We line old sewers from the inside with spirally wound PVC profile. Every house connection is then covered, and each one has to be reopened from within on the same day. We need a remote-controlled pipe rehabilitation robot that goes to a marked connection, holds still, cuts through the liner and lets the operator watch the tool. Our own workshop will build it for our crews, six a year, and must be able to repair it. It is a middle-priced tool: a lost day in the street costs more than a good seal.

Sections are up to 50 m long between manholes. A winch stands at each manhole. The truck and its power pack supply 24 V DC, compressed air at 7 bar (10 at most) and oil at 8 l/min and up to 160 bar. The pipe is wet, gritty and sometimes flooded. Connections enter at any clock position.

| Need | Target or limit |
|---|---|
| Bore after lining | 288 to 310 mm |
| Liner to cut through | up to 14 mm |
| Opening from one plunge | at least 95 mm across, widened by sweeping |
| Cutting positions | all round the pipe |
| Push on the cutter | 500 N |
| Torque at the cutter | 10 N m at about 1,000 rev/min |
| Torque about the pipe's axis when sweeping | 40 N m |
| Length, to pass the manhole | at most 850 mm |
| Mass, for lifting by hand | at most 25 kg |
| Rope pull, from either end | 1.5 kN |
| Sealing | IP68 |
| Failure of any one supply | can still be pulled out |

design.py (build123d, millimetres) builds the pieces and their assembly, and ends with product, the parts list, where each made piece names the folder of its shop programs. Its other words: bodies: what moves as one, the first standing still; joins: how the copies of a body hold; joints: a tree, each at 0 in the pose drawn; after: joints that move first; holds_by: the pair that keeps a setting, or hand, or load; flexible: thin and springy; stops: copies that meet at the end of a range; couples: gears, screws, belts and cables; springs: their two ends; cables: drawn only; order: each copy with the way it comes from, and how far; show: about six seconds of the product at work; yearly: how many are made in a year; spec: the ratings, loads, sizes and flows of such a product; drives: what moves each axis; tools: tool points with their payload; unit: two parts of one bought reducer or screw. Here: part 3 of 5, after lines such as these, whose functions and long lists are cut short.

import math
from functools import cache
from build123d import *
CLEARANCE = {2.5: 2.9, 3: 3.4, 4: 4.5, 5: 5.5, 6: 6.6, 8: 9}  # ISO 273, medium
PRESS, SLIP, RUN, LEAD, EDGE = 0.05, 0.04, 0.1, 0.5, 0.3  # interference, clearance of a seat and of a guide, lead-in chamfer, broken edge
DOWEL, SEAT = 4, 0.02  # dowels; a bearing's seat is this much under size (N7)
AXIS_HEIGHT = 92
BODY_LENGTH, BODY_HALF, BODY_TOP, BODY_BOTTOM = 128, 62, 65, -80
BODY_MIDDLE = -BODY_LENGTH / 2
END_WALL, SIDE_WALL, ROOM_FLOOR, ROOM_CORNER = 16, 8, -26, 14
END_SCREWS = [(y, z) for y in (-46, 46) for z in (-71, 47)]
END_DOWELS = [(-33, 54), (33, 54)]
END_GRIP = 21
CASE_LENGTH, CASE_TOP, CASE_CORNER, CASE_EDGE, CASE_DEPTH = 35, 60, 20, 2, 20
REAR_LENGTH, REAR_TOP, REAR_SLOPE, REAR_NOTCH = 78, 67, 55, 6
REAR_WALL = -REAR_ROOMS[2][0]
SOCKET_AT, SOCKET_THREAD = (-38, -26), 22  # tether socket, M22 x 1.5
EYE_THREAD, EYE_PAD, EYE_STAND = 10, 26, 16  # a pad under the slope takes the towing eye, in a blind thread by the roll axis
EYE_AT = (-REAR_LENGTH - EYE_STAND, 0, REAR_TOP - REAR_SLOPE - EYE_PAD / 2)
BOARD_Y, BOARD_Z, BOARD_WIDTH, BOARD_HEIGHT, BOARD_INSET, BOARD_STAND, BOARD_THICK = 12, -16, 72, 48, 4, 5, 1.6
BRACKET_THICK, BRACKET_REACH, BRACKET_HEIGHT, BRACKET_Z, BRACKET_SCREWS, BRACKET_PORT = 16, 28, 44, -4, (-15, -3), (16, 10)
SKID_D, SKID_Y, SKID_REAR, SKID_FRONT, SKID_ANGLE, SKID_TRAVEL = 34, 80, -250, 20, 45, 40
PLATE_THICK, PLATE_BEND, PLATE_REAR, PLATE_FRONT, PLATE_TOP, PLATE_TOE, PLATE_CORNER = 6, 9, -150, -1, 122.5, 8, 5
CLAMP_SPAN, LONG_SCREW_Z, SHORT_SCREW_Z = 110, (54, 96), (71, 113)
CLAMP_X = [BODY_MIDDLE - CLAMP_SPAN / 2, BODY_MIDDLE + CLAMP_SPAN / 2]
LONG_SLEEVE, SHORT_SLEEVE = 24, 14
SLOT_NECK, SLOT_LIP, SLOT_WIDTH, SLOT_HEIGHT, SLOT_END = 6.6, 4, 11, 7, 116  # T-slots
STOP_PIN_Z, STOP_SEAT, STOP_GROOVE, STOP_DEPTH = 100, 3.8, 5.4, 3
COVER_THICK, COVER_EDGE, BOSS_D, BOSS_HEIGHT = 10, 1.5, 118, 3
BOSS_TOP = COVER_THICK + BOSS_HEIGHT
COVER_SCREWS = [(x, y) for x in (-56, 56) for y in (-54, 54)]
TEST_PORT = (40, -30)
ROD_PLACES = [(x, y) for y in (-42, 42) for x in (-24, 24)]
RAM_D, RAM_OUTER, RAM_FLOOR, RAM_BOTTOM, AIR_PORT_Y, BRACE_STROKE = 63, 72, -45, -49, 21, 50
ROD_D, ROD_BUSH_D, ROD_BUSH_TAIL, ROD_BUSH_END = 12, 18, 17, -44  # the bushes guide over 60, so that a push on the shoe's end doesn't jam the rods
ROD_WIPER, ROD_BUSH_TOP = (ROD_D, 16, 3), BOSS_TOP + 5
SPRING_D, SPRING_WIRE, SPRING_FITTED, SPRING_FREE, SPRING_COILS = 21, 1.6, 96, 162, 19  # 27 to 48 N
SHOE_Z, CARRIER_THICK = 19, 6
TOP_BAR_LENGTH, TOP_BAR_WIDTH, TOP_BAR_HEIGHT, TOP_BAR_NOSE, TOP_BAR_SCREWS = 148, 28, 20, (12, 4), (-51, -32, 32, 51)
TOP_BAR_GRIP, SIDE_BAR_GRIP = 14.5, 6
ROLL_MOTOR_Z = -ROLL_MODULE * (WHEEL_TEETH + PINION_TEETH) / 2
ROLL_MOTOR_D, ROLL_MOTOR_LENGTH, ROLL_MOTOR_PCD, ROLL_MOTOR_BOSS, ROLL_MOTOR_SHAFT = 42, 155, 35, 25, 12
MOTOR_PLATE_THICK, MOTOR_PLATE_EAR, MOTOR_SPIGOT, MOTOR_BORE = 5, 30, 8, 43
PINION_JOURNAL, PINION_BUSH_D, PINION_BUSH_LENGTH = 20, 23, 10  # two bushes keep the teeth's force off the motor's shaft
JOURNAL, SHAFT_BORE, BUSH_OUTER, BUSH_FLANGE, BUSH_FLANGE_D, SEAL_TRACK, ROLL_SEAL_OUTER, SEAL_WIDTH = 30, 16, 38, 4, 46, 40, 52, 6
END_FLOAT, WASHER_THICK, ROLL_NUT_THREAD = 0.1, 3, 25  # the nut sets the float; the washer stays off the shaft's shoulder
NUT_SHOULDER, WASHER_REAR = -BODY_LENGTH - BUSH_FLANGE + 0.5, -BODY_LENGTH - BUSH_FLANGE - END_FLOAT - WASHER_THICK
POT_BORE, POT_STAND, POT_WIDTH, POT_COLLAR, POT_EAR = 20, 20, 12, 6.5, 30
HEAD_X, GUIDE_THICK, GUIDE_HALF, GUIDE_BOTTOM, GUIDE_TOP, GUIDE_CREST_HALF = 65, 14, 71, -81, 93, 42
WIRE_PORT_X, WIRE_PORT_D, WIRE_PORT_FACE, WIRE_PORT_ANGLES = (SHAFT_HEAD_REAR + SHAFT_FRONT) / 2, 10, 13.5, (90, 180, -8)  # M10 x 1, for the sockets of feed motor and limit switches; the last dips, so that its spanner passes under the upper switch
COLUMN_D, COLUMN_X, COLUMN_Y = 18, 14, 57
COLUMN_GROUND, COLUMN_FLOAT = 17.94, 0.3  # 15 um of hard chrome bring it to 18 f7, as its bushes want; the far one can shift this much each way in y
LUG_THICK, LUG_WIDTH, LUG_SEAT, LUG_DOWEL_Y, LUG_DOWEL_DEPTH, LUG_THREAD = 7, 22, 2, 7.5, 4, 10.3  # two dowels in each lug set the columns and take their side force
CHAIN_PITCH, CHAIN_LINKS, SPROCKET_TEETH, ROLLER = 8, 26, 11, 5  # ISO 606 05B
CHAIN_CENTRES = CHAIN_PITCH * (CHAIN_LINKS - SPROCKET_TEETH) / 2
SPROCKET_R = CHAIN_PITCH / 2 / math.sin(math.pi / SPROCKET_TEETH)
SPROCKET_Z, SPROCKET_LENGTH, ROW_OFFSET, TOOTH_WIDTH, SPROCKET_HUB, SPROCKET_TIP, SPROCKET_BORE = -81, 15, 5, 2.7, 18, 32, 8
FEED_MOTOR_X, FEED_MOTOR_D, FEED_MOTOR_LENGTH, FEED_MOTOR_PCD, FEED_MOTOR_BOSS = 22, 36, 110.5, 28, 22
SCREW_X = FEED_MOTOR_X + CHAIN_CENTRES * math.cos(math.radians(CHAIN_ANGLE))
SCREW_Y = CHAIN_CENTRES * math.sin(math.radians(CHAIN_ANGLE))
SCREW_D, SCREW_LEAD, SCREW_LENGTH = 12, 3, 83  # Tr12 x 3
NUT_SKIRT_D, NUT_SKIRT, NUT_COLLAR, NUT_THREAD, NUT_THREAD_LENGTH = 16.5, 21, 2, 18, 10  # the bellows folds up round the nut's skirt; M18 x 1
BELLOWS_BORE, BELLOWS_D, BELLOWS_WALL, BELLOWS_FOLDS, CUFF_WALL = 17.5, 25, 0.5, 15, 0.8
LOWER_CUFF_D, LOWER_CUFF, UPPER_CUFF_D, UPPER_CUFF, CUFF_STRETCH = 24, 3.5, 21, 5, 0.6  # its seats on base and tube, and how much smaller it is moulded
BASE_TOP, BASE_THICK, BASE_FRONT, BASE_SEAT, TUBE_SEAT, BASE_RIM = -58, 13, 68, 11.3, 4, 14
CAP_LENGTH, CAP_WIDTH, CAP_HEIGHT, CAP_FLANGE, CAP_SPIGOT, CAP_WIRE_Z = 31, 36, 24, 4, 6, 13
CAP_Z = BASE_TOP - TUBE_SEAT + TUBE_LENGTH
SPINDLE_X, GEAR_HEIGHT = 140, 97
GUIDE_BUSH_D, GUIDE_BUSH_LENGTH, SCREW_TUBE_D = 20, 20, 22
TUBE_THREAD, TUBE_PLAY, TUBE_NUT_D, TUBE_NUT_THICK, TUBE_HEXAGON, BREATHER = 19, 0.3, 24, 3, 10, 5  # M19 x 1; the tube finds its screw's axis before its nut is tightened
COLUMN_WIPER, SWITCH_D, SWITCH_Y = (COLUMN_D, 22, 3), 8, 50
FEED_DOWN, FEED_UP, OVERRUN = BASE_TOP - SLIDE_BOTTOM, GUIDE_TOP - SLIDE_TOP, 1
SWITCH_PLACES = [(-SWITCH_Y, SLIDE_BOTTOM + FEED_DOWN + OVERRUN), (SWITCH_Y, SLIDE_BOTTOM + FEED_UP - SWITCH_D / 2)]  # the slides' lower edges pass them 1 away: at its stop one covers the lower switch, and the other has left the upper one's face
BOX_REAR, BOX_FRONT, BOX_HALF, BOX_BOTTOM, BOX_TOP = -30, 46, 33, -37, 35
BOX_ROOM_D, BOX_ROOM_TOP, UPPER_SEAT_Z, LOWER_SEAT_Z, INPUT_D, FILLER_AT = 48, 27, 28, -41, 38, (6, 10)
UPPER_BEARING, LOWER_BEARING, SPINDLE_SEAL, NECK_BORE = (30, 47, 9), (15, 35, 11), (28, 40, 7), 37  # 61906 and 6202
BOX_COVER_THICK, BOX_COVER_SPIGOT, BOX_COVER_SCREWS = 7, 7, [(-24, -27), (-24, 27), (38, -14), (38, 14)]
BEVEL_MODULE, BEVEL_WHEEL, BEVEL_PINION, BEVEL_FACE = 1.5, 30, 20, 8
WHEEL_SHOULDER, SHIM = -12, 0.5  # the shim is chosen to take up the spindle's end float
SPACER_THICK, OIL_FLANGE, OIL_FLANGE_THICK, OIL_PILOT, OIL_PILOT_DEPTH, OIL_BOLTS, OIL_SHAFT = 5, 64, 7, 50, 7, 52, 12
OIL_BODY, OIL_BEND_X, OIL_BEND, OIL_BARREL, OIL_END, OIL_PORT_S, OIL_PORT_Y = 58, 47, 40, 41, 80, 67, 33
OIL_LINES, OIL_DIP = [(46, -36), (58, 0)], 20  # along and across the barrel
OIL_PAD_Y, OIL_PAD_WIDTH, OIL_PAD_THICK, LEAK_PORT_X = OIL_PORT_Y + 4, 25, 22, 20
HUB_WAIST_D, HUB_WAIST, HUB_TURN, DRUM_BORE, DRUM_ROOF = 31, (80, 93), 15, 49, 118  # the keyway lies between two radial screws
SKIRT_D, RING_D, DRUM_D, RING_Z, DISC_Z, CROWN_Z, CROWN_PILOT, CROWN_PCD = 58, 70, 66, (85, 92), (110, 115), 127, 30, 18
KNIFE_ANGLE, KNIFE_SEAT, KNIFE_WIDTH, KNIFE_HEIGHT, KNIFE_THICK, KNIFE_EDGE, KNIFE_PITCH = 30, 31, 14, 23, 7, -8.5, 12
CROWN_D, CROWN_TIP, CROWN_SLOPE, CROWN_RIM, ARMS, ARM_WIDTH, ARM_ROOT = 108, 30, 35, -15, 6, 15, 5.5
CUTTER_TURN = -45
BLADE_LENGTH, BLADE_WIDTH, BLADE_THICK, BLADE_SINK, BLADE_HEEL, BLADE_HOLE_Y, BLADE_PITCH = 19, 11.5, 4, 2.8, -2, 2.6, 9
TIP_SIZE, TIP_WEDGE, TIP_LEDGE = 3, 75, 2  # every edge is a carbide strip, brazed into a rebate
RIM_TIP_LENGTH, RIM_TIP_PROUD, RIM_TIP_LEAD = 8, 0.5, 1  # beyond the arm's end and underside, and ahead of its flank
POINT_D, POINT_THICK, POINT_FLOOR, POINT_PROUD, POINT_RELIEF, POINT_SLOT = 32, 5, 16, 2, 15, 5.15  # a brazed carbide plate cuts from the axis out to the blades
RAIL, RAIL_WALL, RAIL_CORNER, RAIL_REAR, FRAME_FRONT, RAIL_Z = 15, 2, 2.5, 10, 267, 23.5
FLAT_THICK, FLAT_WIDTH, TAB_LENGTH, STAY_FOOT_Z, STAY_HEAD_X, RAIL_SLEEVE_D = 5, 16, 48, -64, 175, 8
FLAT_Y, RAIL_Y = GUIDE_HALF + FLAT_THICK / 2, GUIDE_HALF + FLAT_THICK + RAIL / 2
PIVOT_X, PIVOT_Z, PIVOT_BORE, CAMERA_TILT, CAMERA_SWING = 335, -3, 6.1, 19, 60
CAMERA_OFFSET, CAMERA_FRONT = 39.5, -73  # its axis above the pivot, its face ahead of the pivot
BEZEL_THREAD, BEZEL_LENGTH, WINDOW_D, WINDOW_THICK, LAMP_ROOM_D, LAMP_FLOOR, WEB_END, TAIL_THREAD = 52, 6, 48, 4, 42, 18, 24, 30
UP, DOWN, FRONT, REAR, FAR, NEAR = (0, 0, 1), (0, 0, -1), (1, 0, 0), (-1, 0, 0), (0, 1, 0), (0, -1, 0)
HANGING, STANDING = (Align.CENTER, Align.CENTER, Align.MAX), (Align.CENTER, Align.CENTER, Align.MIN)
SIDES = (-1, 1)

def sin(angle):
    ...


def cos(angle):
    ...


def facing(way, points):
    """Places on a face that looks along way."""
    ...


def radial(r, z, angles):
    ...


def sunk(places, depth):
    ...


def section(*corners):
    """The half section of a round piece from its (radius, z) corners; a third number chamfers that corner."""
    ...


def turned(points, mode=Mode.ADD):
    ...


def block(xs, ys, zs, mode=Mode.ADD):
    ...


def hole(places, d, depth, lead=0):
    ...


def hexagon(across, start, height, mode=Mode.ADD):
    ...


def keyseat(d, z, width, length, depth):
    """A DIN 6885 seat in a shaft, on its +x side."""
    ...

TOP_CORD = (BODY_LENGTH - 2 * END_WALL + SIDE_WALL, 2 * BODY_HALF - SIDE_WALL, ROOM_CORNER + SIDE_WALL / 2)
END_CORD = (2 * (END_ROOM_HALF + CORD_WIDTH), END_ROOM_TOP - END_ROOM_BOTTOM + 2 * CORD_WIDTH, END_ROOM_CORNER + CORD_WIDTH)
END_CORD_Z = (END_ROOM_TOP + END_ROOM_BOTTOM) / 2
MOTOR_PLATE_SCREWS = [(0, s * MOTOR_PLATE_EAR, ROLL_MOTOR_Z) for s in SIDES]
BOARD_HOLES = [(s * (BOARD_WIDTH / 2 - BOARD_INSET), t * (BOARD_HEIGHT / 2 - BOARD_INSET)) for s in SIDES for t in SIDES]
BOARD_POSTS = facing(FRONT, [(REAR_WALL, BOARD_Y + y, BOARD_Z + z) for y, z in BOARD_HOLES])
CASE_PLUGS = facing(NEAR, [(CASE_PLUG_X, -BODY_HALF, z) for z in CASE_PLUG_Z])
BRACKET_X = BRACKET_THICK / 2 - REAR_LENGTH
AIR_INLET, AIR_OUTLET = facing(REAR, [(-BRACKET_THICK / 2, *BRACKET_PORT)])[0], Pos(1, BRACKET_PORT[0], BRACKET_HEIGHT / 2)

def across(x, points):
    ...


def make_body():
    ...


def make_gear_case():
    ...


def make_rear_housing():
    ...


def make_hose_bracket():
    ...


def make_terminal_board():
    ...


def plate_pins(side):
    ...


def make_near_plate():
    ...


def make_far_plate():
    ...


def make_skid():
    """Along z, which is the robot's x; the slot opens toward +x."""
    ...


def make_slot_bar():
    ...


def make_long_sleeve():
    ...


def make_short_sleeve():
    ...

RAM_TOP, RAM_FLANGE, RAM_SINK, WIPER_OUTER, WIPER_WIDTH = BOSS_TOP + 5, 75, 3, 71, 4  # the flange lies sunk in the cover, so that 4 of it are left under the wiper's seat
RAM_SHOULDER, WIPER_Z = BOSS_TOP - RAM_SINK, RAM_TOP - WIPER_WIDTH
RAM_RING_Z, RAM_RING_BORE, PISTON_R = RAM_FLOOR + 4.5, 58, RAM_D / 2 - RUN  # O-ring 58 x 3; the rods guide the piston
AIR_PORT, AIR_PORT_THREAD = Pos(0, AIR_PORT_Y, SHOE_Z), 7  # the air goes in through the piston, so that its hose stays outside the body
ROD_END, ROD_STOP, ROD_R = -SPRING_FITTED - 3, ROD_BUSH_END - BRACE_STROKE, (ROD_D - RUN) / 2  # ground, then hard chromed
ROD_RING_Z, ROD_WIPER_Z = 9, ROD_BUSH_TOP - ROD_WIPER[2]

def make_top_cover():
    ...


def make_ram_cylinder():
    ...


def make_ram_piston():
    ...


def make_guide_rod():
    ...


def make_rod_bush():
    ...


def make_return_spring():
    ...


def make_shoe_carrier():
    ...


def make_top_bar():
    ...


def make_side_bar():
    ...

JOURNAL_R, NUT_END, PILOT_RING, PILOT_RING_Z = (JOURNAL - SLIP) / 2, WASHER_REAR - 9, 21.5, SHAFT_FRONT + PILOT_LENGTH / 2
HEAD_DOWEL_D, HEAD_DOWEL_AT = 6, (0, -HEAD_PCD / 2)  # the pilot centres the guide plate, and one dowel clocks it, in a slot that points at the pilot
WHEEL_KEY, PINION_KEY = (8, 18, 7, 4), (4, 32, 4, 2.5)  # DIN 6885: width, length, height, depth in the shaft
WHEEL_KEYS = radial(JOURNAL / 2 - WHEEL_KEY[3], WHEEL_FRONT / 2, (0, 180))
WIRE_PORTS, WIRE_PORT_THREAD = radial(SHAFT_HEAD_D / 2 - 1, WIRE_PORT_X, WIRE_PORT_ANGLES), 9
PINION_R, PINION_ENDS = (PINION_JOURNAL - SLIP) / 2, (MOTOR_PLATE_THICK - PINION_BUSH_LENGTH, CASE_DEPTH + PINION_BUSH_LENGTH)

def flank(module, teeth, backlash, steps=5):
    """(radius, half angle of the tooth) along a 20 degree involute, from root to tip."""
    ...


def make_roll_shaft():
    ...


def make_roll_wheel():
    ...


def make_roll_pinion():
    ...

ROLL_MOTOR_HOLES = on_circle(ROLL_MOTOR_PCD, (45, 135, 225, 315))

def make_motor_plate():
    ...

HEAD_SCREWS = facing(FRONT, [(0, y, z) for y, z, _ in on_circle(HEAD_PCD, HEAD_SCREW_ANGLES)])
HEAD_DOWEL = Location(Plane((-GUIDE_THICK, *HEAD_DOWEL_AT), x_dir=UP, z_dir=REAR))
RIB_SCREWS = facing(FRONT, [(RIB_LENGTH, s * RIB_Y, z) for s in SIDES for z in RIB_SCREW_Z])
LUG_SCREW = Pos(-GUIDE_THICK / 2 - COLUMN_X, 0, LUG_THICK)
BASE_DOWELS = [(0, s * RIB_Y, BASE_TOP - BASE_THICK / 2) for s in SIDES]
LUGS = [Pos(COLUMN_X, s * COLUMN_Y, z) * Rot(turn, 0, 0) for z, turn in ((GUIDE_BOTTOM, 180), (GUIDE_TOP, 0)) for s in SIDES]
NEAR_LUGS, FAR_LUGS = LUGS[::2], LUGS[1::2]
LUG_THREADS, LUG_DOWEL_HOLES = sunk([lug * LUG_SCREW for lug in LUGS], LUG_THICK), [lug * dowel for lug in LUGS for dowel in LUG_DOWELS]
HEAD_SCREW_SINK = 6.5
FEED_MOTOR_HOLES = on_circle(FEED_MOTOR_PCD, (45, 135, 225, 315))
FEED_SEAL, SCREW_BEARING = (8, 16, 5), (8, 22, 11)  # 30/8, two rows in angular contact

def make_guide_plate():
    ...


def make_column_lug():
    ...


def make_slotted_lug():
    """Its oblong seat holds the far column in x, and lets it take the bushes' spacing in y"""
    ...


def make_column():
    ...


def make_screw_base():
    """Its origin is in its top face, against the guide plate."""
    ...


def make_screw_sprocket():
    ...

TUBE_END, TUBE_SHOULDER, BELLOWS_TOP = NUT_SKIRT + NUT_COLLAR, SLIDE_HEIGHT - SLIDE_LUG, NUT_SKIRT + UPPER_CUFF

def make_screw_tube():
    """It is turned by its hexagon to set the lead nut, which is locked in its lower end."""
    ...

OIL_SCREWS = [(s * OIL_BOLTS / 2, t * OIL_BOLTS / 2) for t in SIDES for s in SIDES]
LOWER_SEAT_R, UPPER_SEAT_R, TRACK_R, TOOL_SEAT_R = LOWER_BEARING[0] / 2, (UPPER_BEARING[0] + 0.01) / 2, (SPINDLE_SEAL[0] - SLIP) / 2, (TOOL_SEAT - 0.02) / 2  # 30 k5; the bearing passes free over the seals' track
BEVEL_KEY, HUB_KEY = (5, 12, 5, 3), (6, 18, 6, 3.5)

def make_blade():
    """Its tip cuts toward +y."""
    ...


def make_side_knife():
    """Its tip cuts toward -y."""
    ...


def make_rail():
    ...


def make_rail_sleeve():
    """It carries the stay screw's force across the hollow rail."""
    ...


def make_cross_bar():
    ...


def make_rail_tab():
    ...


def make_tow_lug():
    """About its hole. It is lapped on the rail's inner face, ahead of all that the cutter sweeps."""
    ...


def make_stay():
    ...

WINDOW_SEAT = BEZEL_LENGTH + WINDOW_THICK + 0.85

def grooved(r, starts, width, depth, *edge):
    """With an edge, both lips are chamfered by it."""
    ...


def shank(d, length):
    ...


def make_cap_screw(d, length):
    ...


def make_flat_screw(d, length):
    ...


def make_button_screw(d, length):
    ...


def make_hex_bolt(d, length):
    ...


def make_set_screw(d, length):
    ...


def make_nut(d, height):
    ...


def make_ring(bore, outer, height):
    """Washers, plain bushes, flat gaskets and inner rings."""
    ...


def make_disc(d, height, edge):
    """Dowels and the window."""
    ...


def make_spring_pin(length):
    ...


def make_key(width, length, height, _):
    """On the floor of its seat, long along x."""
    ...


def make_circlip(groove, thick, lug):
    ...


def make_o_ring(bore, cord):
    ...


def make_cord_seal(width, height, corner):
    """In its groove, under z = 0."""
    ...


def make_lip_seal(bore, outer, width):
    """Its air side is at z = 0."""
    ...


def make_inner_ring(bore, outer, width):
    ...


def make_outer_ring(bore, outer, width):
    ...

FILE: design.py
def make_roll_bush():
    with BuildPart() as bush:
        turned(section((JOURNAL / 2, -END_WALL, 0.6), (BUSH_OUTER / 2, -END_WALL, 0.6), (BUSH_OUTER / 2, 0), (BUSH_FLANGE_D / 2, 0), (BUSH_FLANGE_D / 2, BUSH_FLANGE), (JOURNAL / 2, BUSH_FLANGE, 0.6)))
    return bush.part


def make_roll_nut():
    with BuildPart() as nut:
        turned(section((ROLL_NUT_THREAD / 2, 0), (16, 0), (19, 1.7), (19, 7, 0.4), (ROLL_NUT_THREAD / 2, 7)))
        with PolarLocations(19, 4):
            Box(4, 5, 14, mode=Mode.SUBTRACT)
    return nut.part


def make_tube_nut():
    with BuildPart() as nut:
        turned(section((TUBE_THREAD / 2, 0), (TUBE_NUT_D / 2, 0), (TUBE_NUT_D / 2, TUBE_NUT_THICK, 0.3), (TUBE_THREAD / 2, TUBE_NUT_THICK)))
        with Locations((0, 0, TUBE_NUT_THICK)):
            with PolarLocations(TUBE_NUT_D / 2, 4):
                Box(TUBE_NUT_D - TUBE_THREAD + 1, 2, 1.2, align=HANGING, mode=Mode.SUBTRACT)  # for a tube spanner with pegs
    return nut.part


def make_breather():
    with BuildPart() as breather:
        turned(section(*shank(BREATHER, 4), (BREATHER / 2, 0), (3.5, 0), (3.5, 2, 0.6), (0, 2)))
        block((-0.5, 0.5), (-4, 4), (1, 2), Mode.SUBTRACT)
    return breather.part


def make_standoff(length):
    with BuildPart() as standoff:
        hexagon(5.5, 0, length)
        Cylinder(1.5, 6, align=HANGING)
        hole([Pos(0, 0, length)], 3, min(length - 1, 6))
    return standoff.part


def make_push_in_fitting():
    with BuildPart() as fitting:
        turned(section(*shank(5, 4), (2.5, 0), (5.9, 0), (5.9, 16.5, 0.6), (4, 16.5), (4, 17.6), (5, 17.6), (5, 19, 0.3), (0, 19)))
        hexagon(12, 0, 4)
        hole([Pos(0, 0, 19)], 6.2, 17)
        hole([Pos(0, 0, 19)], 2.5, 23)
    return fitting.part


AIR_ELBOW_HEIGHT, AIR_ELBOW_REACH = 14.5, 17


def make_air_elbow():
    """Its head swivels on the stem, and points along +x."""
    mouth = facing(FRONT, [(AIR_ELBOW_REACH, 0, AIR_ELBOW_HEIGHT)])
    with BuildPart() as elbow:
        turned(section(*shank(5, 4), (2.5, 0), (3.8, 0), (3.8, AIR_ELBOW_HEIGHT), (0, AIR_ELBOW_HEIGHT)))
        hexagon(8, 0, 9)
        with Locations(*mouth):
            Cylinder(5, AIR_ELBOW_REACH + 4.5, align=HANGING)
        hole(mouth, 6.2, AIR_ELBOW_REACH - 3)
        hole(mouth, 3, AIR_ELBOW_REACH + 1.5)
        hole([Pos(0, 0, AIR_ELBOW_HEIGHT)], 2.5, AIR_ELBOW_HEIGHT + 4)
    return elbow.part


def make_air_coupling():
    with BuildPart() as coupling:
        turned(section(*shank(8, 7), (4, 0), (5, 0), (5, 14), (3.5, 15.5), (5, 17), (5, 19), (3.5, 20), (3.5, 27, 0.7), (0, 27)))
        hexagon(14, 0, 7)
        hole([Pos(0, 0, 27)], 3, 34)
    return coupling.part


def make_eye_bolt():
    with BuildPart() as bolt:
        turned(section(*shank(EYE_THREAD, 17), (EYE_THREAD / 2, 0), (12.5, 0), (12.5, 3.6), (2.8, 8), (0, 8)))
        with Locations(Location((0, 0, 22.5), (90, 0, 0))):
            Torus(17.5, 5)
    return bolt.part


def make_screw_plug(thread, length, collar, height, key):
    with BuildPart() as plug:
        turned(section(*shank(thread, length), (thread / 2, 0), (collar / 2, 0), (collar / 2, height, 0.8), (0, height)))
        hexagon(key, height - key, key, Mode.SUBTRACT)
    return plug.part


PANEL_FLANGE, PANEL_TAIL, LEAD_PLUG_LENGTH = 3, 12, 25


def make_panel_socket():
    """M8, IEC 61076-2-104; a ring under its flange seals it, and its leads are potted."""
    with BuildPart() as socket:
        turned(section((0, -PANEL_TAIL), (3.5, -PANEL_TAIL), (3.5, -7), (WIRE_PORT_D / 2, -7, 0.6), (WIRE_PORT_D / 2, 0), (5.5, 0), (5.5, PANEL_FLANGE), (0, PANEL_FLANGE)))
        hexagon(11.5, 0, PANEL_FLANGE)
        hole([Pos(0, 0, PANEL_FLANGE)], 8, 7)
    return socket.part


def make_lead_plug():
    """From the socket's face. A slotted tube spanner of 13 outside goes over the lead and down the slot behind the guide plate, onto its hexagon."""
    with BuildPart() as plug:
        turned(section(*shank(8, 6), (4, 0), (4.4, 0), (4.4, LEAD_PLUG_LENGTH - 8), (2.8, LEAD_PLUG_LENGTH), (0, LEAD_PLUG_LENGTH)))
        hexagon(9, 0, 7)
    return plug.part


def make_cap_wire_seal():
    """The cap's hole squeezes its nose onto the lead."""
    end = -GUIDE_THICK - 9
    with BuildPart() as seal:
        turned(section((1.5, end), (4.5, end, 0.8), (4.5, -GUIDE_THICK), (6.25, -GUIDE_THICK, 0.5), (6.25, 0), (1.5, 0)))
    return seal.part


FOOT_HEIGHT = GEAR_HEIGHT + BOX_BOTTOM - BOX_COVER_THICK


def make_foot():
    with BuildPart() as foot:
        turned(section((0, 0), (6, 0, 0.4), (6, 1.6), (2.5, 3.6), (2.5, FOOT_HEIGHT + 6, 0.6), (0, FOOT_HEIGHT + 6)))
    return foot.part


# ---- Bought units
SOCKET_D, SOCKET_LENGTH = 34, 52
ROLL_SHAFT_LENGTH, PINION_KEY_Z = 38, 20.5  # from the motor's face
FEED_SHAFT_LENGTH = BASE_TOP - TUBE_SEAT - SPROCKET_Z + SPROCKET_LENGTH / 2
SCREW_SHOULDER_Z = BASE_TOP - BASE_SEAT + SCREW_BEARING[2]
JOURNAL_LENGTH, NUT_LENGTH = SCREW_SHOULDER_Z - SPROCKET_Z + SPROCKET_LENGTH / 2, TUBE_END + NUT_THREAD_LENGTH
SCREW_SPACER = 2
SCREW_WASHER_Z = BASE_TOP - BASE_SEAT - SCREW_SPACER - 1  # held by a circlip; if the screw's pull lifts the bearing by 0.3, this washer bears on the base
SWITCH_LENGTH = 19


def make_tether_socket():
    r = SOCKET_D / 2
    with BuildPart() as socket:
        turned(section((8, -9), (SOCKET_THREAD / 2, -9, 1), (SOCKET_THREAD / 2, 0), (r - 3, 0), (r - 3, 12), (r, 12, 1), *grooved(r, (26, 40), 1.5, 1), (r, SOCKET_LENGTH, 2.5),
                       (10, SOCKET_LENGTH), (10, SOCKET_LENGTH - 12), (0, SOCKET_LENGTH - 12), (0, -2), (8, -2)))
        hexagon(SOCKET_D - 4, 0, 5)
        with Locations(*radial(r - 2, SOCKET_LENGTH - 9, [0])):
            Cylinder(3.5, 7, align=STANDING)  # locking screw
    return socket.part


def make_gear_motor_case(d, gear, length, boss, shaft, holes, thread):
    """Planetary gear, motor and encoder behind the flange face at z = 0."""
    r, encoder = d / 2, 14 - length
    with BuildPart() as case:
        turned(section((0, -length), (0.9 * r, -length), (0.9 * r, encoder), (r - 0.1, encoder, 1), (r - 0.1, -gear), (r, -gear), (r, 0, 0.4), (boss / 2 - 0.02, 0), (boss / 2 - 0.02, 2.5), (shaft / 2 + 0.05, 2.5), (shaft / 2 + 0.05, -7), (0, -7)))
        block((-7.5, 7.5), (-2.5, 2.5), (-length - 4.5, -length))  # plug
        hole(facing(UP, holes), thread, 2 * thread + 1)
    return case.part


def make_roll_motor_shaft():
    r = ROLL_MOTOR_SHAFT / 2
    with BuildPart() as shaft:
        turned(section((0, -7), (7.5, -7), (7.5, 2.5), (r, 2.5), (r, ROLL_SHAFT_LENGTH, 0.5), (0, ROLL_SHAFT_LENGTH)))
        keyseat(ROLL_MOTOR_SHAFT, PINION_KEY_Z, *PINION_KEY[:2], PINION_KEY[3])
    return shaft.part

def make_feed_motor_shaft():
    r = SPROCKET_BORE / 2
    with BuildPart() as shaft:
        turned(section((0, -7), (r, -7), (r, FEED_SHAFT_LENGTH, 0.4), (0, FEED_SHAFT_LENGTH)))
        block((r - 1, r), (-r, r), (FEED_SHAFT_LENGTH - 15, FEED_SHAFT_LENGTH), Mode.SUBTRACT)
    return shaft.part


def make_pot_case():
    with BuildPart() as case:
        turned(section((13.05, 0), (22, 0), (22, POT_WIDTH, 0.6), (13.05, POT_WIDTH)))
        with BuildSketch():
            with Locations((POT_EAR - 6, 0)):
                SlotCenterToCenter(12, 9)
            with Locations((POT_EAR, 0)):
                Circle(1.6, mode=Mode.SUBTRACT)
        extrude(amount=2)
    return case.part


ROTOR_SCREW = radial(15, POT_WIDTH + POT_COLLAR / 2 + 0.25, [0])[0]


def make_pot_rotor():
    bore, end = (POT_BORE + SLIP) / 2, POT_WIDTH + POT_COLLAR
    with BuildPart() as rotor:
        turned(section((bore, 0), (13, 0), (13, POT_WIDTH + 0.5), (15, POT_WIDTH + 0.5), (15, end, 0.3), (bore, end)))
        hole([ROTOR_SCREW], 4, 6)
    return rotor.part


def make_limit_switch():
    """Its sensing face is at z = 0."""
    with BuildPart() as switch:
        turned(section((0, 0), (SWITCH_D / 2, 0, 0.5), (SWITCH_D / 2, SWITCH_LENGTH, 0.5), (0, SWITCH_LENGTH)))
    return switch.part


def make_lead_screw():
    """From its shoulder; the flat is on +x."""
    r = SPROCKET_BORE / 2
    with BuildPart() as screw:
        turned(section((0, -JOURNAL_LENGTH), (r, -JOURNAL_LENGTH, 0.4), *grooved(r, [SCREW_WASHER_Z - SCREW_SHOULDER_Z - 0.9], 0.9, 0.2), (r, 0), (SCREW_D / 2, 0, 0.5), (SCREW_D / 2, SCREW_LENGTH, 0.8), (0, SCREW_LENGTH)))
        block((r - 1, r), (-r, r), (-JOURNAL_LENGTH, 12 - JOURNAL_LENGTH), Mode.SUBTRACT)
    return screw.part


def make_lead_nut():
    """From the slide's underside. A hook spanner locks it in its tube by the two grooves, through which the bellows breathes."""
    bore, skirt = SCREW_D / 2 + 0.05, NUT_SKIRT_D / 2
    with BuildPart() as nut:
        turned(section((bore, 0), (skirt - 1.3, 0), (skirt, 3), (skirt, NUT_SKIRT), (UPPER_CUFF_D / 2, NUT_SKIRT, 0.4), (UPPER_CUFF_D / 2, TUBE_END),
                       (NUT_THREAD / 2, TUBE_END), (NUT_THREAD / 2, NUT_LENGTH, 0.6), (bore, NUT_LENGTH)))
        for side in SIDES:
            block((side * (skirt - 0.5), side * UPPER_CUFF_D), (-1.5, 1.5), (0, NUT_LENGTH), Mode.SUBTRACT)
    return nut.part


BELLOWS_LENGTH = BELLOWS_TOP - FEED_DOWN


def make_bellows():
    """From the base's top. Its cuffs are stretched over their seats; it is moulded longer than it is ever drawn out, and so presses them home."""
    start, end = LOWER_CUFF + BELLOWS_WALL, BELLOWS_LENGTH - UPPER_CUFF - BELLOWS_WALL
    radii = (BELLOWS_D / 2 - BELLOWS_WALL, BELLOWS_BORE / 2)
    folds = [(radii[k % 2], start + (end - start) * k / (2 * BELLOWS_FOLDS)) for k in range(1, 2 * BELLOWS_FOLDS)]
    lower, upper = [((LOWER_CUFF_D - CUFF_STRETCH) / 2, z) for z in (0, start)], [((UPPER_CUFF_D - CUFF_STRETCH) / 2, z) for z in (end, BELLOWS_LENGTH)]
    outside = [(r + wall, z) for points, wall in ((lower, CUFF_WALL), (folds, BELLOWS_WALL), (upper, CUFF_WALL)) for r, z in points]
    with BuildPart() as bellows:
        turned([*outside, *(lower + folds + upper)[::-1]])
    return bellows.part


def make_chain():
    """Round two sprockets, at the origin and on +x; a roller lies on +y of the first."""
    run, wrap, step = CHAIN_CENTRES / CHAIN_PITCH, SPROCKET_TEETH / 2, 360 / SPROCKET_TEETH
    half = [Vector(k * CHAIN_PITCH, SPROCKET_R) if k < run else Vector(CHAIN_CENTRES, 0) + Vector(0, SPROCKET_R).rotate(Axis.Z, (run - k) * step) for k in range(round(run + wrap))]
    pins = half + [Vector(CHAIN_CENTRES, 0) - pin for pin in half]
    links = [Location((p + q) / 2, math.degrees(math.atan2(q.Y - p.Y, q.X - p.X))) for p, q in zip(pins, pins[1:] + pins[:1])]
    with BuildPart() as chain:
        with Locations(*pins):
            Cylinder(1.15, 8.6)
            Cylinder(ROLLER / 2, 3)
        for places, z, thick in ((links[::2], 1.5, 0.88), (links[1::2], 2.44, 0.75)):
            with BuildSketch(Plane.XY.offset(z), Plane.XY.offset(-z - thick)):
                with Locations(*places):
                    SlotCenterToCenter(CHAIN_PITCH, 7.1)
            extrude(amount=thick)
    return chain.part


def bevel_teeth(teeth, mate, phase):
    """Straight teeth below an apex at the origin, added to the part being built."""
    angle, cone = math.degrees(math.atan2(teeth, mate)), BEVEL_MODULE * math.hypot(teeth, mate) / 2
    virtual, toe = teeth / cos(angle), 1 - BEVEL_FACE / cone
    side = [(r * math.cos(a) - BEVEL_MODULE * virtual / 2, r * math.sin(a)) for r, a in flank(BEVEL_MODULE, virtual, 0.15, 4)]
    side = [(side[0][0] - 0.6, side[0][1]), *side]
    with BuildPart(mode=Mode.PRIVATE) as tooth:
        for scale in (1, toe):
            with BuildSketch(Plane((scale * cone * sin(angle), 0, -scale * cone * cos(angle)), x_dir=(cos(angle), 0, sin(angle)), z_dir=(sin(angle), 0, -cos(angle)))):
                Polygon(*[(scale * x, -scale * y) for x, y in side], *[(scale * x, scale * y) for x, y in side[::-1]], align=None)
        loft(ruled=True)
    with PolarLocations(0, teeth, phase):
        add(tooth.part)


def root_line(teeth, mate):
    """Toe, heel and the foot of the back cone, a little beyond the teeth's ends."""
    angle, cone = math.degrees(math.atan2(teeth, mate)), BEVEL_MODULE * math.hypot(teeth, mate) / 2
    toe, heel = 1 - (BEVEL_FACE + 0.2) / cone, 1 + 0.2 / cone
    return [(scale * (cone * sin(angle) - depth * cos(angle)), -scale * (cone * cos(angle) + depth * sin(angle))) for scale, depth in ((toe, 1.25 * BEVEL_MODULE), (heel, 1.25 * BEVEL_MODULE), (heel, 1.7 * BEVEL_MODULE))]


PINION_HUB_END, OIL_KEY, OIL_KEY_Z = -38, (4, 12, 4, 2.5), -29
PINION_SCREW = radial(13, OIL_KEY_Z - 3, [0])[0]
WHEEL_HUB_END = LOWER_SEAT_Z + LOWER_BEARING[2] + SHIM


def make_bevel_wheel():
    toe, heel, back = root_line(BEVEL_WHEEL, BEVEL_PINION)
    with BuildPart() as wheel:
        turned(section((7.5, WHEEL_SHOULDER), (12, WHEEL_SHOULDER), toe, heel, back, (15, back[1]), (15, WHEEL_HUB_END + 1), (10.2, WHEEL_HUB_END + 1), (10.2, WHEEL_HUB_END), (7.5, WHEEL_HUB_END)))
        bevel_teeth(BEVEL_WHEEL, BEVEL_PINION, -CUTTER_TURN - HUB_TURN)
        block((0, 7.5 + 2.3), (-BEVEL_KEY[0] / 2, BEVEL_KEY[0] / 2), (WHEEL_HUB_END, 0), Mode.SUBTRACT)
    return wheel.part


def make_bevel_pinion():
    toe, heel, back = root_line(BEVEL_PINION, BEVEL_WHEEL)
    with BuildPart() as pinion:
        turned(section((OIL_SHAFT / 2, toe[1]), toe, heel, back, (back[0], PINION_HUB_END, 0.5), (OIL_SHAFT / 2, PINION_HUB_END)))
        bevel_teeth(BEVEL_PINION, BEVEL_WHEEL, 180 / BEVEL_PINION)
        block((0, OIL_SHAFT / 2 + 1.8), (-OIL_KEY[0] / 2, OIL_KEY[0] / 2), (PINION_HUB_END, 0), Mode.SUBTRACT)
        hole([PINION_SCREW], 4, 6)
    return pinion.part


OIL_FACE = BOX_FRONT + SPACER_THICK
BENT = Pos(OIL_BEND_X, 0, 0) * Rot(0, OIL_BEND, 0)  # along the cylinder barrel
DRAIN_S, DRAIN_HEIGHT, PORT_BLOCK, CAP_RIM, PAD_WIDTH = 4.5, 32, 32, 11, 23
DRAIN_PORT, PLUGGED_PORT = BENT * Pos(DRAIN_S, 0, DRAIN_HEIGHT - 0.8), BENT * facing(NEAR, [(OIL_PORT_S, -OIL_PORT_Y, 0)])[0]
OIL_PORTS = [BENT * Location(Plane((s, OIL_PAD_Y, z), x_dir=(cos(OIL_BEND - OIL_DIP), 0, sin(OIL_BEND - OIL_DIP)), z_dir=FAR)) for s, z in OIL_LINES]  # M14 x 1.5, ISO 9974
LEAK_PORT = Location(Plane((LEAK_PORT_X, OIL_PORT_Y, 0), x_dir=(cos(70), 0, -sin(70)), z_dir=FAR))  # M12 x 1.5
ELBOW_HEIGHT, ELBOW_REACH, BANJO_D, BANJO_HEIGHT, BANJO_REACH = 13, 22, 22, 24, 34  # the corners of a hose's nut of 19 clear the port's face


def make_oil_motor():
    """From its flange face; the shaft points to -x."""
    bolts, boss = [(s * 14, t * 22) for s in SIDES for t in SIDES], facing(NEAR, [(OIL_BEND_X - 3, -OIL_BODY / 2 - 1.5, 0)])
    barrel = Plane(BENT * Location(Plane.YZ))
    with BuildPart() as motor:
        with BuildLine() as axis:
            Polyline((0, 0, 0), BENT.position, (BENT * Pos(OIL_BARREL, 0, 0)).position)
        with BuildSketch(Plane.YZ):
            Circle(OIL_BODY / 2)
        sweep(path=axis.line, transition=Transition.RIGHT)
        with BuildSketch(Plane.YZ.offset(OIL_FLANGE_THICK)):
            RectangleRounded(OIL_FLANGE - 2, OIL_FLANGE - 2, 22)
        with BuildSketch(Plane.YZ.offset(OIL_BEND_X - 12)):
            RectangleRounded(OIL_BODY - 1, OIL_BODY - 1, OIL_BODY / 2 - 1.5)
        loft()
        with BuildSketch(Plane.YZ):
            RectangleRounded(OIL_FLANGE, OIL_FLANGE, 6)
        extrude(amount=OIL_FLANGE_THICK)
        with BuildSketch(Plane.YZ):
            Circle(OIL_PILOT / 2 - 0.02)
        extrude(amount=0.5 - SPACER_THICK - OIL_PILOT_DEPTH)
        with BuildSketch(Plane(BENT).offset(DRAIN_HEIGHT)):  # pad of the drain port, which runs out on the neck
            with Locations((DRAIN_S - 14, 0)):
                SlotCenterToCenter(28, PAD_WIDTH)
        extrude(amount=-14)
        block((OIL_BEND_X - 17, OIL_BEND_X + 3), (-PAD_WIDTH / 2 + 0.3, PAD_WIDTH / 2 - 0.3), (20, OIL_BODY / 2 + 1.5))
        block((OIL_FLANGE_THICK + 2, OIL_BEND_X + 30), (-PAD_WIDTH, PAD_WIDTH), (OIL_BODY / 2 + 1.5, 2 * OIL_BODY), Mode.SUBTRACT)
        with BuildSketch(barrel.offset(OIL_BARREL - 19)):  # ears of the end cap's bolts
            with Locations(*bolts):
                Circle(8)
            Rectangle(28, 54)
        extrude(amount=19 + CAP_RIM)
        with BuildSketch(barrel.offset(OIL_BARREL)):
            RectangleRounded(OIL_BODY + 1, OIL_BODY - 6, 14)
        extrude(amount=CAP_RIM + 2)
        with BuildSketch(barrel.offset(OIL_BARREL + CAP_RIM)):
            with Locations(*bolts):
                Circle(4.5)
        extrude(amount=8)
        with BuildSketch(Plane(BENT * Location(Plane.XZ))) as ports:
            with Locations((OIL_END, 0)):
                Rectangle(OIL_END - OIL_BARREL - 2, PORT_BLOCK, align=(Align.MAX, Align.CENTER))
            fillet(ports.vertices().group_by(Axis.X)[-1], 6)
        extrude(amount=OIL_PORT_Y, both=True)
        with BuildSketch(Plane(BENT * Location(Plane.XZ)).offset(-OIL_PAD_Y)):  # pad of the working ports
            SlotCenterPoint((Vector(OIL_LINES[0]) + Vector(OIL_LINES[1])) / 2, OIL_LINES[1], OIL_PAD_WIDTH)
        extrude(amount=OIL_PAD_THICK)
        with Locations(LEAK_PORT):
            Cylinder(10, 10, align=HANGING)
        with BuildSketch(barrel.offset(OIL_END)):
            RectangleRounded(44, 16, 3)
        extrude(amount=1.5)
        with BuildSketch(barrel.offset(OIL_END + 1.5)):
            with GridLocations(32, 0, 2, 1):
                Circle(2)
        extrude(amount=1.2)
        with BuildSketch(Plane(BENT * Pos(OIL_PORT_S - 4, 0, PORT_BLOCK / 2))):  # ribs between the cap and the port block
            with GridLocations(0, 23, 1, 3):
                SlotOverall(21, 3)
        extrude(amount=1.5)
        with Locations(BENT * Rot(30, 0, 0) * Pos(DRAIN_S + 2, 0, DRAIN_HEIGHT - 1)):  # cast pip beside the drain's pad
            Cylinder(3, 6, align=HANGING)
        with Locations(*boss):
            Cylinder(10, 10, align=HANGING)
        hole(boss, 14, 1.2)
        hole(facing(FRONT, across(OIL_FLANGE_THICK, OIL_SCREWS)), CLEARANCE[6], OIL_FLANGE_THICK)
        hole(facing(FRONT, across(OIL_FLANGE_THICK + 25, OIL_SCREWS)), 13, 25)
        hole([DRAIN_PORT * Pos(0, 0, 1)], 19, 1)
        hole([DRAIN_PORT], 10, 10)
        hole([PLUGGED_PORT], 14, 14)
        hole(OIL_PORTS, 14, 14)
        hole([LEAK_PORT], 12, 12)
        hole(facing(REAR, [(0.5 - SPACER_THICK - OIL_PILOT_DEPTH, 0, 0)]), 16.1, 22.5)
    return motor.part


def make_oil_motor_shaft():
    """From the bevel gears' apex."""
    with BuildPart() as shaft:
        turned(section((0, -OIL_FACE - 11), (8, -OIL_FACE - 11), (8, PINION_HUB_END), (OIL_SHAFT / 2, PINION_HUB_END), (OIL_SHAFT / 2, -18, 0.5), (0, -18)))
        keyseat(OIL_SHAFT, OIL_KEY_Z, *OIL_KEY[:2], OIL_KEY[3])
    return shaft.part


def make_oil_elbow():
    """A banjo, which stays still while its bolt is screwed in; the hose's cone, along +x, turns in a ball swivel."""
    outlet = facing(FRONT, [(BANJO_REACH, 0, BANJO_HEIGHT / 2)])
    with BuildPart() as elbow:
        Cylinder(BANJO_D / 2, BANJO_HEIGHT, align=STANDING)
        for d, start, length in ((16, 0, 10), (17.5, 10, 11), (12, 21, 7)):  # cone, swivel and neck
            with Locations(*sunk(outlet, start)):
                Cylinder(d / 2, length, align=HANGING)
        hole([Pos(0, 0, BANJO_HEIGHT)], 14.2, BANJO_HEIGHT)
        hole([Pos(0, 0, BANJO_HEIGHT - 4)], 18, BANJO_HEIGHT - 8)
        hole(outlet, 8, BANJO_REACH, 1.5)
    return elbow.part


def make_banjo_bolt():
    with BuildPart() as bolt:
        turned(section(*shank(14, BANJO_HEIGHT + 11), (7, 0), (0, 0)))
        hexagon(19, 0, 6)
        hole(facing(DOWN, [(0, 0, -BANJO_HEIGHT - 11)]), 8, BANJO_HEIGHT + 7)
        hole(facing(FRONT, [(7, 0, -BANJO_HEIGHT / 2)]), 6, 14)
    return bolt.part


def make_drain_elbow():
    """A hose's swivel nut screws onto the cone, which points along +x."""
    with BuildPart() as elbow:
        turned(section(*shank(12, 10), (6, 0), (6.5, 0), (6.5, ELBOW_HEIGHT + 6.5, 1), (0, ELBOW_HEIGHT + 6.5)))
        hexagon(14, 0, 5)
        cone = facing(FRONT, [(ELBOW_REACH, 0, ELBOW_HEIGHT)])
        with Locations(*cone):
            Cylinder(6, ELBOW_REACH, align=HANGING)
        hole(cone, 6, ELBOW_REACH + 2, 1)
        hole([Pos(0, 0, ELBOW_HEIGHT + 2)], 6.5, ELBOW_HEIGHT + 12)
    return elbow.part


def make_point():
    """Two lips, each with its relief, meet in a chisel edge."""
    tip, slope, relief = CROWN_TIP + POINT_PROUD, math.tan(math.radians(CROWN_SLOPE)), math.tan(math.radians(POINT_RELIEF))
    with BuildPart() as point:
        block((-POINT_D / 2, POINT_D / 2), (-POINT_THICK / 2, POINT_THICK / 2), (POINT_FLOOR, tip))
        for side in SIDES:
            split(bisect_by=Plane((0, side * POINT_THICK / 2, tip), z_dir=(side * slope, -side * relief, 1)), keep=Keep.BOTTOM)
    return point.part


def make_tip(length):
    """From the corner of its rebate; the upper edge cuts toward +y."""
    with BuildPart() as tip:
        with BuildSketch(Plane.YZ):
            Polygon((0, 0), (TIP_SIZE - TIP_SIZE / math.tan(math.radians(TIP_WEDGE)), 0), (TIP_SIZE, TIP_SIZE), (0, TIP_SIZE), align=None)
        extrude(amount=length / 2, both=True)
    return tip.part


MODULE_END = 48


def make_video_module():
    with BuildPart() as module:
        turned(section((0, WINDOW_SEAT + 1), (6, WINDOW_SEAT + 1, 0.5), (6, WEB_END), (7.5, WEB_END), (7.5, WEB_END + 5), (10, WEB_END + 5), (10, MODULE_END), (0, MODULE_END)))
    return module.part


FERRULE = 8


def make_tail_gland():
    with BuildPart() as gland:
        turned(section((3, -15), (4, -15), (4, -12), (5, -12, 0.6), (5, 0), (6.5, 0), (6.5, FERRULE, 1), (3, FERRULE)))
    return gland.part


# ---- Datums
ALONG, OVER, TURN = Location(Plane.YZ), Rot(180, 0, 0), Rot(0, 0, 90)  # z becomes x; upside down; a quarter turn
BODY = Pos(0, 0, AXIS_HEIGHT)
BACK, ROLL = BODY * Pos(-BODY_LENGTH, 0, 0), BODY * ALONG
BRACKET = BACK * Pos(BRACKET_X, BODY_HALF, BRACKET_Z)
BOARD = BACK * Pos(REAR_WALL + BOARD_STAND, BOARD_Y, BOARD_Z) * ALONG
BRACE = BODY * Pos(BODY_MIDDLE, 0, BODY_TOP)
SHOE = BRACE * Pos(0, 0, SHOE_Z + CARRIER_THICK)
ROLL_PINION = BODY * Pos(0, 0, ROLL_MOTOR_Z) * ALONG
ROLL_MOTOR = ROLL_PINION * Pos(0, 0, -MOTOR_SPIGOT)
POT = ROLL * Pos(0, 0, -BODY_LENGTH - POT_STAND) * TURN * OVER
HEAD = BODY * Pos(HEAD_X, 0, 0)
FEED_MOTOR = HEAD * Pos(FEED_MOTOR_X, 0, BASE_TOP - TUBE_SEAT) * OVER
CAP = HEAD * Pos(FEED_MOTOR_X, 0, CAP_Z)
SCREWS = [HEAD * Pos(SCREW_X, s * SCREW_Y, 0) for s in SIDES]
SCREW_TURN, MOTOR_TURN = Rot(0, 0, 90 - 2.5 * 360 / SPROCKET_TEETH), Rot(0, 0, 90 - 3 * 360 / SPROCKET_TEETH)  # in mesh, set screws to the front
SPROCKETS = [place * Pos(0, 0, SPROCKET_Z) * SCREW_TURN for place in SCREWS]
MOTOR_SPROCKET = HEAD * Pos(FEED_MOTOR_X, 0, SPROCKET_Z) * MOTOR_TURN
COLUMNS = [HEAD * Pos(COLUMN_X, s * COLUMN_Y, 0) for s in SIDES]
CARRIAGE = Pos(SPINDLE_X, 0, GEAR_HEIGHT)
BOX_COVER = CARRIAGE * Pos(0, 0, BOX_BOTTOM)
OIL_MOTOR = CARRIAGE * Pos(OIL_FACE, 0, 0)
PINION = CARRIAGE * Location(Plane((0, 0, 0), x_dir=UP, z_dir=REAR))
CUTTER = CARRIAGE * Rot(0, 0, CUTTER_TURN)
SPINDLE, CROWN = CUTTER * Rot(0, 0, HUB_TURN), CUTTER * Pos(0, 0, CROWN_Z)
AIR_ELBOW = BRACE * AIR_PORT * Rot(0, 0, 180)
STAY_SCREWS = [HEAD * facing((0, s, 0), [(STAY_HEAD_X, s * (RAIL_Y + RAIL / 2), RAIL_Z)])[0] for s in SIDES]
PIVOT = HEAD * Pos(PIVOT_X, 0, PIVOT_Z)
CAMERA = PIVOT * Rot(0, CAMERA_TILT, 0)
LENS = CAMERA * Location(Plane((CAMERA_FRONT, 0, CAMERA_OFFSET), x_dir=UP, z_dir=FRONT))
LAMP = LENS * Pos(0, 0, LAMP_FLOOR - 0.5) * OVER
SKIDS = [Location(Plane((0, s * SKID_Y, SKID_D / 2), x_dir=(0, -s * cos(SKID_ANGLE), sin(SKID_ANGLE)), z_dir=FRONT)) for s in SIDES]


def on_plates(heights, stand=0):
    return [place for s in SIDES for place in facing((0, s, 0), [(x, s * (BODY_HALF + PLATE_THICK + stand), z) for x in CLAMP_X for z in heights])]


def up(z):
    return Pos(0, 0, z)


if __name__ == "__main__":
    cap, flat, button = cache(make_cap_screw), cache(make_flat_screw), cache(make_button_screw)
    dowel, short_dowel, end_cord = make_disc(DOWEL, 12, 0.4), make_disc(DOWEL, 10, 0.4), make_cord_seal(*END_CORD)
    skid, slot_bar, skid_pin, stop_pin = make_skid(), make_slot_bar(), make_spring_pin(30), make_spring_pin(6)
    long_sleeve, short_sleeve, roll_bush, roll_seal = make_long_sleeve(), make_short_sleeve(), make_roll_bush(), make_lip_seal(SEAL_TRACK, ROLL_SEAL_OUTER, SEAL_WIDTH)
    standoff, pinion_bush = make_standoff(BOARD_STAND), make_ring(PINION_JOURNAL + 0.04, PINION_BUSH_D, PINION_BUSH_LENGTH)
    rod, rod_bush, rod_ring, rod_wiper, spring = make_guide_rod(), make_rod_bush(), make_o_ring(ROD_D, 1.5), make_lip_seal(2 * ROD_R, *ROD_WIPER[1:]), make_return_spring()
    lug, slotted_lug, column, switch, switch_nut = make_column_lug(), make_slotted_lug(), make_column(), make_limit_switch(), make_nut(8, 4)
    screw_outer, screw_inner = make_outer_ring(*SCREW_BEARING), make_inner_ring(*SCREW_BEARING)
    screw_spacer, screw_washer, screw_clip = make_ring(8.1, 11, SCREW_SPACER), make_ring(8.1, 20, 1), make_circlip(7.6, 0.8, 3.2)
    lead_screw, lead_nut, sprocket, set_screw, chain = make_lead_screw(), make_lead_nut(), make_screw_sprocket(), make_set_screw(4, 5), make_chain()
    guide_bush, screw_tube, tube_nut, breather, bellows = make_ring(COLUMN_D, GUIDE_BUSH_D, GUIDE_BUSH_LENGTH), make_screw_tube(), make_tube_nut(), make_breather(), make_bellows()
    wheel_key, panel_socket, lead_plug, screw_plug = make_key(*WHEEL_KEY), make_panel_socket(), make_lead_plug(), make_screw_plug(8, 8, 16, 5, 4)
    column_wiper, spindle_seal = make_lip_seal(COLUMN_GROUND, *COLUMN_WIPER[1:]), make_lip_seal(2 * TRACK_R, *SPINDLE_SEAL[1:])
    hex_bolt, elbow, banjo_bolt = make_hex_bolt(6, 25), make_oil_elbow(), make_banjo_bolt()
    blade, knife, blade_tip, knife_tip, rim_tip = make_blade(), make_side_knife(), make_tip(BLADE_LENGTH), make_tip(KNIFE_HEIGHT), make_tip(RIM_TIP_LENGTH)
    rail, cross_bar, rail_sleeve, tab, tow_lug, stay = make_rail(), make_cross_bar(), make_rail_sleeve(), make_rail_tab(), make_tow_lug(), make_stay()
    thin_nut, lamp_washer = make_nut(5, 2.7), make_ring(2.7, 6, 0.5)

    assembly = Compound(children=[
        Pos(0, -BODY_HALF, 0) * make_near_plate(),  # Near plate-1
        Pos(0, BODY_HALF, 0) * make_far_plate(),  # Far plate-1
        *[place * skid for place in SKIDS],  # Skid
        *[place * up(-15) * skid_pin for s in SIDES for place in [Pos(0, s * BODY_HALF, 0) * pin for pin in plate_pins(s)]],  # Skid pin
        *[place * stop_pin for s in SIDES for place in facing((0, s, 0), [(BODY_MIDDLE, s * (BODY_HALF - STOP_DEPTH + 0.5), STOP_PIN_Z)])],  # Stop pin
        *[Location(Plane((x, s * (BODY_HALF - SLOT_LIP), LONG_SCREW_Z[0]), x_dir=UP, z_dir=(0, s, 0))) * slot_bar for s in SIDES for x in CLAMP_X],  # Slot bar
        *[place * long_sleeve for place in on_plates(LONG_SCREW_Z)],  # Long sleeve
        *[place * short_sleeve for place in on_plates(SHORT_SCREW_Z)],  # Short sleeve
        *[place * cap(6, 40) for place in on_plates(LONG_SCREW_Z, LONG_SLEEVE)],  # Long clamp screw
        *[place * cap(6, 30) for place in on_plates(SHORT_SCREW_Z, SHORT_SLEEVE)],  # Short clamp screw

        BODY * make_body(),  # Body-1
        *[place * roll_bush for place in (ROLL * up(-BUSH_FLANGE), BACK * ALONG * OVER)],  # Roll bush
        ROLL_MOTOR * make_gear_motor_case(ROLL_MOTOR_D, 56, ROLL_MOTOR_LENGTH, ROLL_MOTOR_BOSS, 15, ROLL_MOTOR_HOLES, 4),  # Roll motor-1
        ROLL_PINION * make_motor_plate(),  # Motor plate-1
        *[ROLL_PINION * up(z) * pinion_bush for z in (PINION_ENDS[0], CASE_DEPTH)],  # Pinion bush
        *[ROLL_PINION * Pos(at) * up(MOTOR_PLATE_THICK) * flat(4, 20) for at in ROLL_MOTOR_HOLES],  # Roll motor screw
        *[BODY * place * up(MOTOR_PLATE_THICK) * flat(5, 12) for place in facing(FRONT, MOTOR_PLATE_SCREWS)],  # Motor plate screw
        ROLL_MOTOR * TURN * make_roll_motor_shaft(),  # Roll motor shaft-1
        ROLL_MOTOR * radial(ROLL_MOTOR_SHAFT / 2 - PINION_KEY[3], PINION_KEY_Z, [90])[0] * make_key(*PINION_KEY),  # Pinion key-1
        ROLL_PINION * TURN * make_roll_pinion(),  # Roll pinion-1
        BODY * make_gear_case(),  # Gear case-1
        *[BODY * place * button(3, 6) for place in CASE_PLUGS],  # Case plug
        *[ROLL * up(CASE_LENGTH - LEAD - SEAL_WIDTH) * turn * roll_seal for turn in (OVER, Pos())],  # Roll seal
        *[place * end_cord for place in (BODY * up(END_CORD_Z) * ALONG * OVER, BACK * up(END_CORD_Z) * ALONG)],  # End cord
        *[end * place * up(-7) * dowel for end, way in ((BODY, FRONT), (BACK, REAR)) for place in facing(way, across(0, END_DOWELS))],  # End dowel
        *[BODY * place * cap(5, 30) for place in facing(FRONT, across(END_GRIP, END_SCREWS))],  # Case screw
        BACK * facing(REAR, [(0, 0, POT_EAR)])[0] * make_standoff(POT_STAND),  # Pot standoff-1
        POT * make_pot_case(),  # Angle sensor-1
        POT * Pos(POT_EAR, 0, 2) * button(3, 6),  # Pot screw-1
        BACK * make_rear_housing(),  # Rear housing-1
        *[BACK * place * cap(5, 30) for place in facing(REAR, across(-END_GRIP, END_SCREWS))],  # Rear screw
        *[BACK * place * standoff for place in BOARD_POSTS],  # Board standoff
        BOARD * make_terminal_board(),  # Terminal board-1
        *[BOARD * Pos(*at, BOARD_THICK) * button(3, 5) for at in BOARD_HOLES],  # Board screw
        BACK * Location(Plane((-REAR_LENGTH, *SOCKET_AT), x_dir=UP, z_dir=REAR)) * make_tether_socket(),  # Tether socket-1
        BACK * Location(Plane(EYE_AT, x_dir=FAR, z_dir=REAR)) * make_eye_bolt(),  # Towing eye-1

        BRACKET * make_hose_bracket(),  # Hose bracket-1
        *[BRACKET * place * cap(4, 35) for place in facing(FAR, [(0, BRACKET_REACH, z) for z in BRACKET_SCREWS])],  # Bracket screw
        BRACKET * AIR_INLET * make_air_coupling(),  # Air coupling-1
        BRACKET * AIR_OUTLET * make_push_in_fitting(),  # Air fitting-1

        BRACE * make_cord_seal(*TOP_CORD),  # Top cord-1
        BRACE * make_top_cover(),  # Top cover-1
        *[BRACE * Pos(*at, COVER_THICK - 5) * cap(5, 12) for at in COVER_SCREWS],  # Cover screw
        BRACE * Pos(*TEST_PORT, BOSS_TOP) * screw_plug,  # Test plug-1
        BRACE * make_ram_cylinder(),  # Ram cylinder-1
        BRACE * up(RAM_RING_Z) * make_o_ring(RAM_RING_BORE, 3),  # Piston seal-1
        BRACE * up(WIPER_Z) * make_lip_seal(RAM_D, WIPER_OUTER, WIPER_WIDTH),  # Wiper-1
        *[BRACE * Pos(at) * rod_bush for at in ROD_PLACES],  # Rod bush
        *[BRACE * Pos(*at, ROD_RING_Z) * rod_ring for at in ROD_PLACES],  # Rod ring
        *[BRACE * Pos(*at, ROD_WIPER_Z) * rod_wiper for at in ROD_PLACES],  # Rod wiper
        *[BRACE * Pos(*at, -SPRING_FITTED) * spring for at in ROD_PLACES],  # Return spring
        BRACE * make_ram_piston(),  # Ram piston-1
        *[BRACE * Pos(at) * rod for at in ROD_PLACES],  # Guide rod
        BRACE * up(SHOE_Z) * make_shoe_carrier(),  # Shoe carrier-1
        SHOE * flat(8, 16),  # Piston screw-1
        AIR_ELBOW * make_air_elbow(),  # Air elbow-1
        *[SHOE * Pos(at) * flat(6, 16) for at in ROD_PLACES[2:]],  # Rod screw
        SHOE * make_top_bar(),  # Top bar-1
        *[SHOE * Pos(x, 0, TOP_BAR_GRIP) * cap(5, 20) for x in TOP_BAR_SCREWS],  # Top bar screw
        SHOE * Pos(0, ROD_PLACES[0][1], 0) * make_side_bar(),  # Side bar-1
        *[SHOE * Pos(*at, SIDE_BAR_GRIP) * cap(6, 20) for at in ROD_PLACES[:2]],  # Side bar screw

        ROLL * make_roll_shaft(),  # Roll shaft-1
        *[ROLL * place * wheel_key for place in WHEEL_KEYS],  # Wheel key
        ROLL * TURN * make_roll_wheel(),  # Roll wheel-1
        ROLL * up(WASHER_REAR) * make_ring(ROLL_NUT_THREAD + 0.1, 42, WASHER_THICK),  # Thrust washer-1
        ROLL * up(WASHER_REAR) * OVER * make_roll_nut(),  # Roll nut-1
        POT * make_pot_rotor(),  # Angle sensor rotor-1
        POT * ROTOR_SCREW * set_screw,  # Rotor screw-1
        ROLL * up(PILOT_RING_Z) * make_o_ring(PILOT_RING, 1.5),  # Pilot ring-1
        ROLL * WIRE_PORTS[0] * panel_socket,  # Motor socket-1
        *[ROLL * place * panel_socket for place in WIRE_PORTS[1:]],  # Switch socket
        ROLL * WIRE_PORTS[0] * up(PANEL_FLANGE) * lead_plug,  # Motor plug-1
        *[ROLL * place * up(PANEL_FLANGE) * lead_plug for place in WIRE_PORTS[1:]],  # Switch plug
        HEAD * HEAD_DOWEL * up(-5) * make_disc(HEAD_DOWEL_D, 12, 0.6),  # Head dowel-1
        HEAD * make_guide_plate(),  # Guide plate-1
        *[HEAD * place * cap(6, 16) for place in sunk(HEAD_SCREWS, HEAD_SCREW_SINK)],  # Head screw
        *[HEAD * place * switch for place in facing(REAR, across(0, SWITCH_PLACES))],  # Limit switch
        *[HEAD * place * switch_nut for place in facing(REAR, across(-GUIDE_THICK, SWITCH_PLACES))],  # Switch nut
        HEAD * facing(REAR, [(-GUIDE_THICK, 0, CAP_Z + CAP_WIRE_Z)])[0] * make_cap_wire_seal(),  # Cap wire seal-1
        *[HEAD * place * lug for place in NEAR_LUGS],  # Column lug
        *[HEAD * place * slotted_lug for place in FAR_LUGS],  # Slotted lug
        *[HEAD * place * up(LUG_DOWEL_DEPTH) * OVER * short_dowel for place in LUG_DOWEL_HOLES],  # Lug dowel
        *[HEAD * place * LUG_SCREW * flat(5, 16) for place in LUGS],  # Lug screw
        *[place * up(GUIDE_BOTTOM - LUG_SEAT) * column for place in COLUMNS],  # Column
        *[HEAD * place * up(LUG_THICK) * button(6, 16) for place in LUGS],  # Column screw
        HEAD * up(BASE_TOP) * make_screw_base(),  # Screw base-1
        *[HEAD * place * up(-6.5) * dowel for place in facing(FRONT, BASE_DOWELS)],  # Base dowel
        *[HEAD * place * cap(6, 20) for place in sunk(RIB_SCREWS, HEAD_SCREW_SINK)],  # Base screw
        FEED_MOTOR * make_gear_motor_case(FEED_MOTOR_D, 39.5, FEED_MOTOR_LENGTH, FEED_MOTOR_BOSS, SPROCKET_BORE, FEED_MOTOR_HOLES, 3),  # Feed motor-1
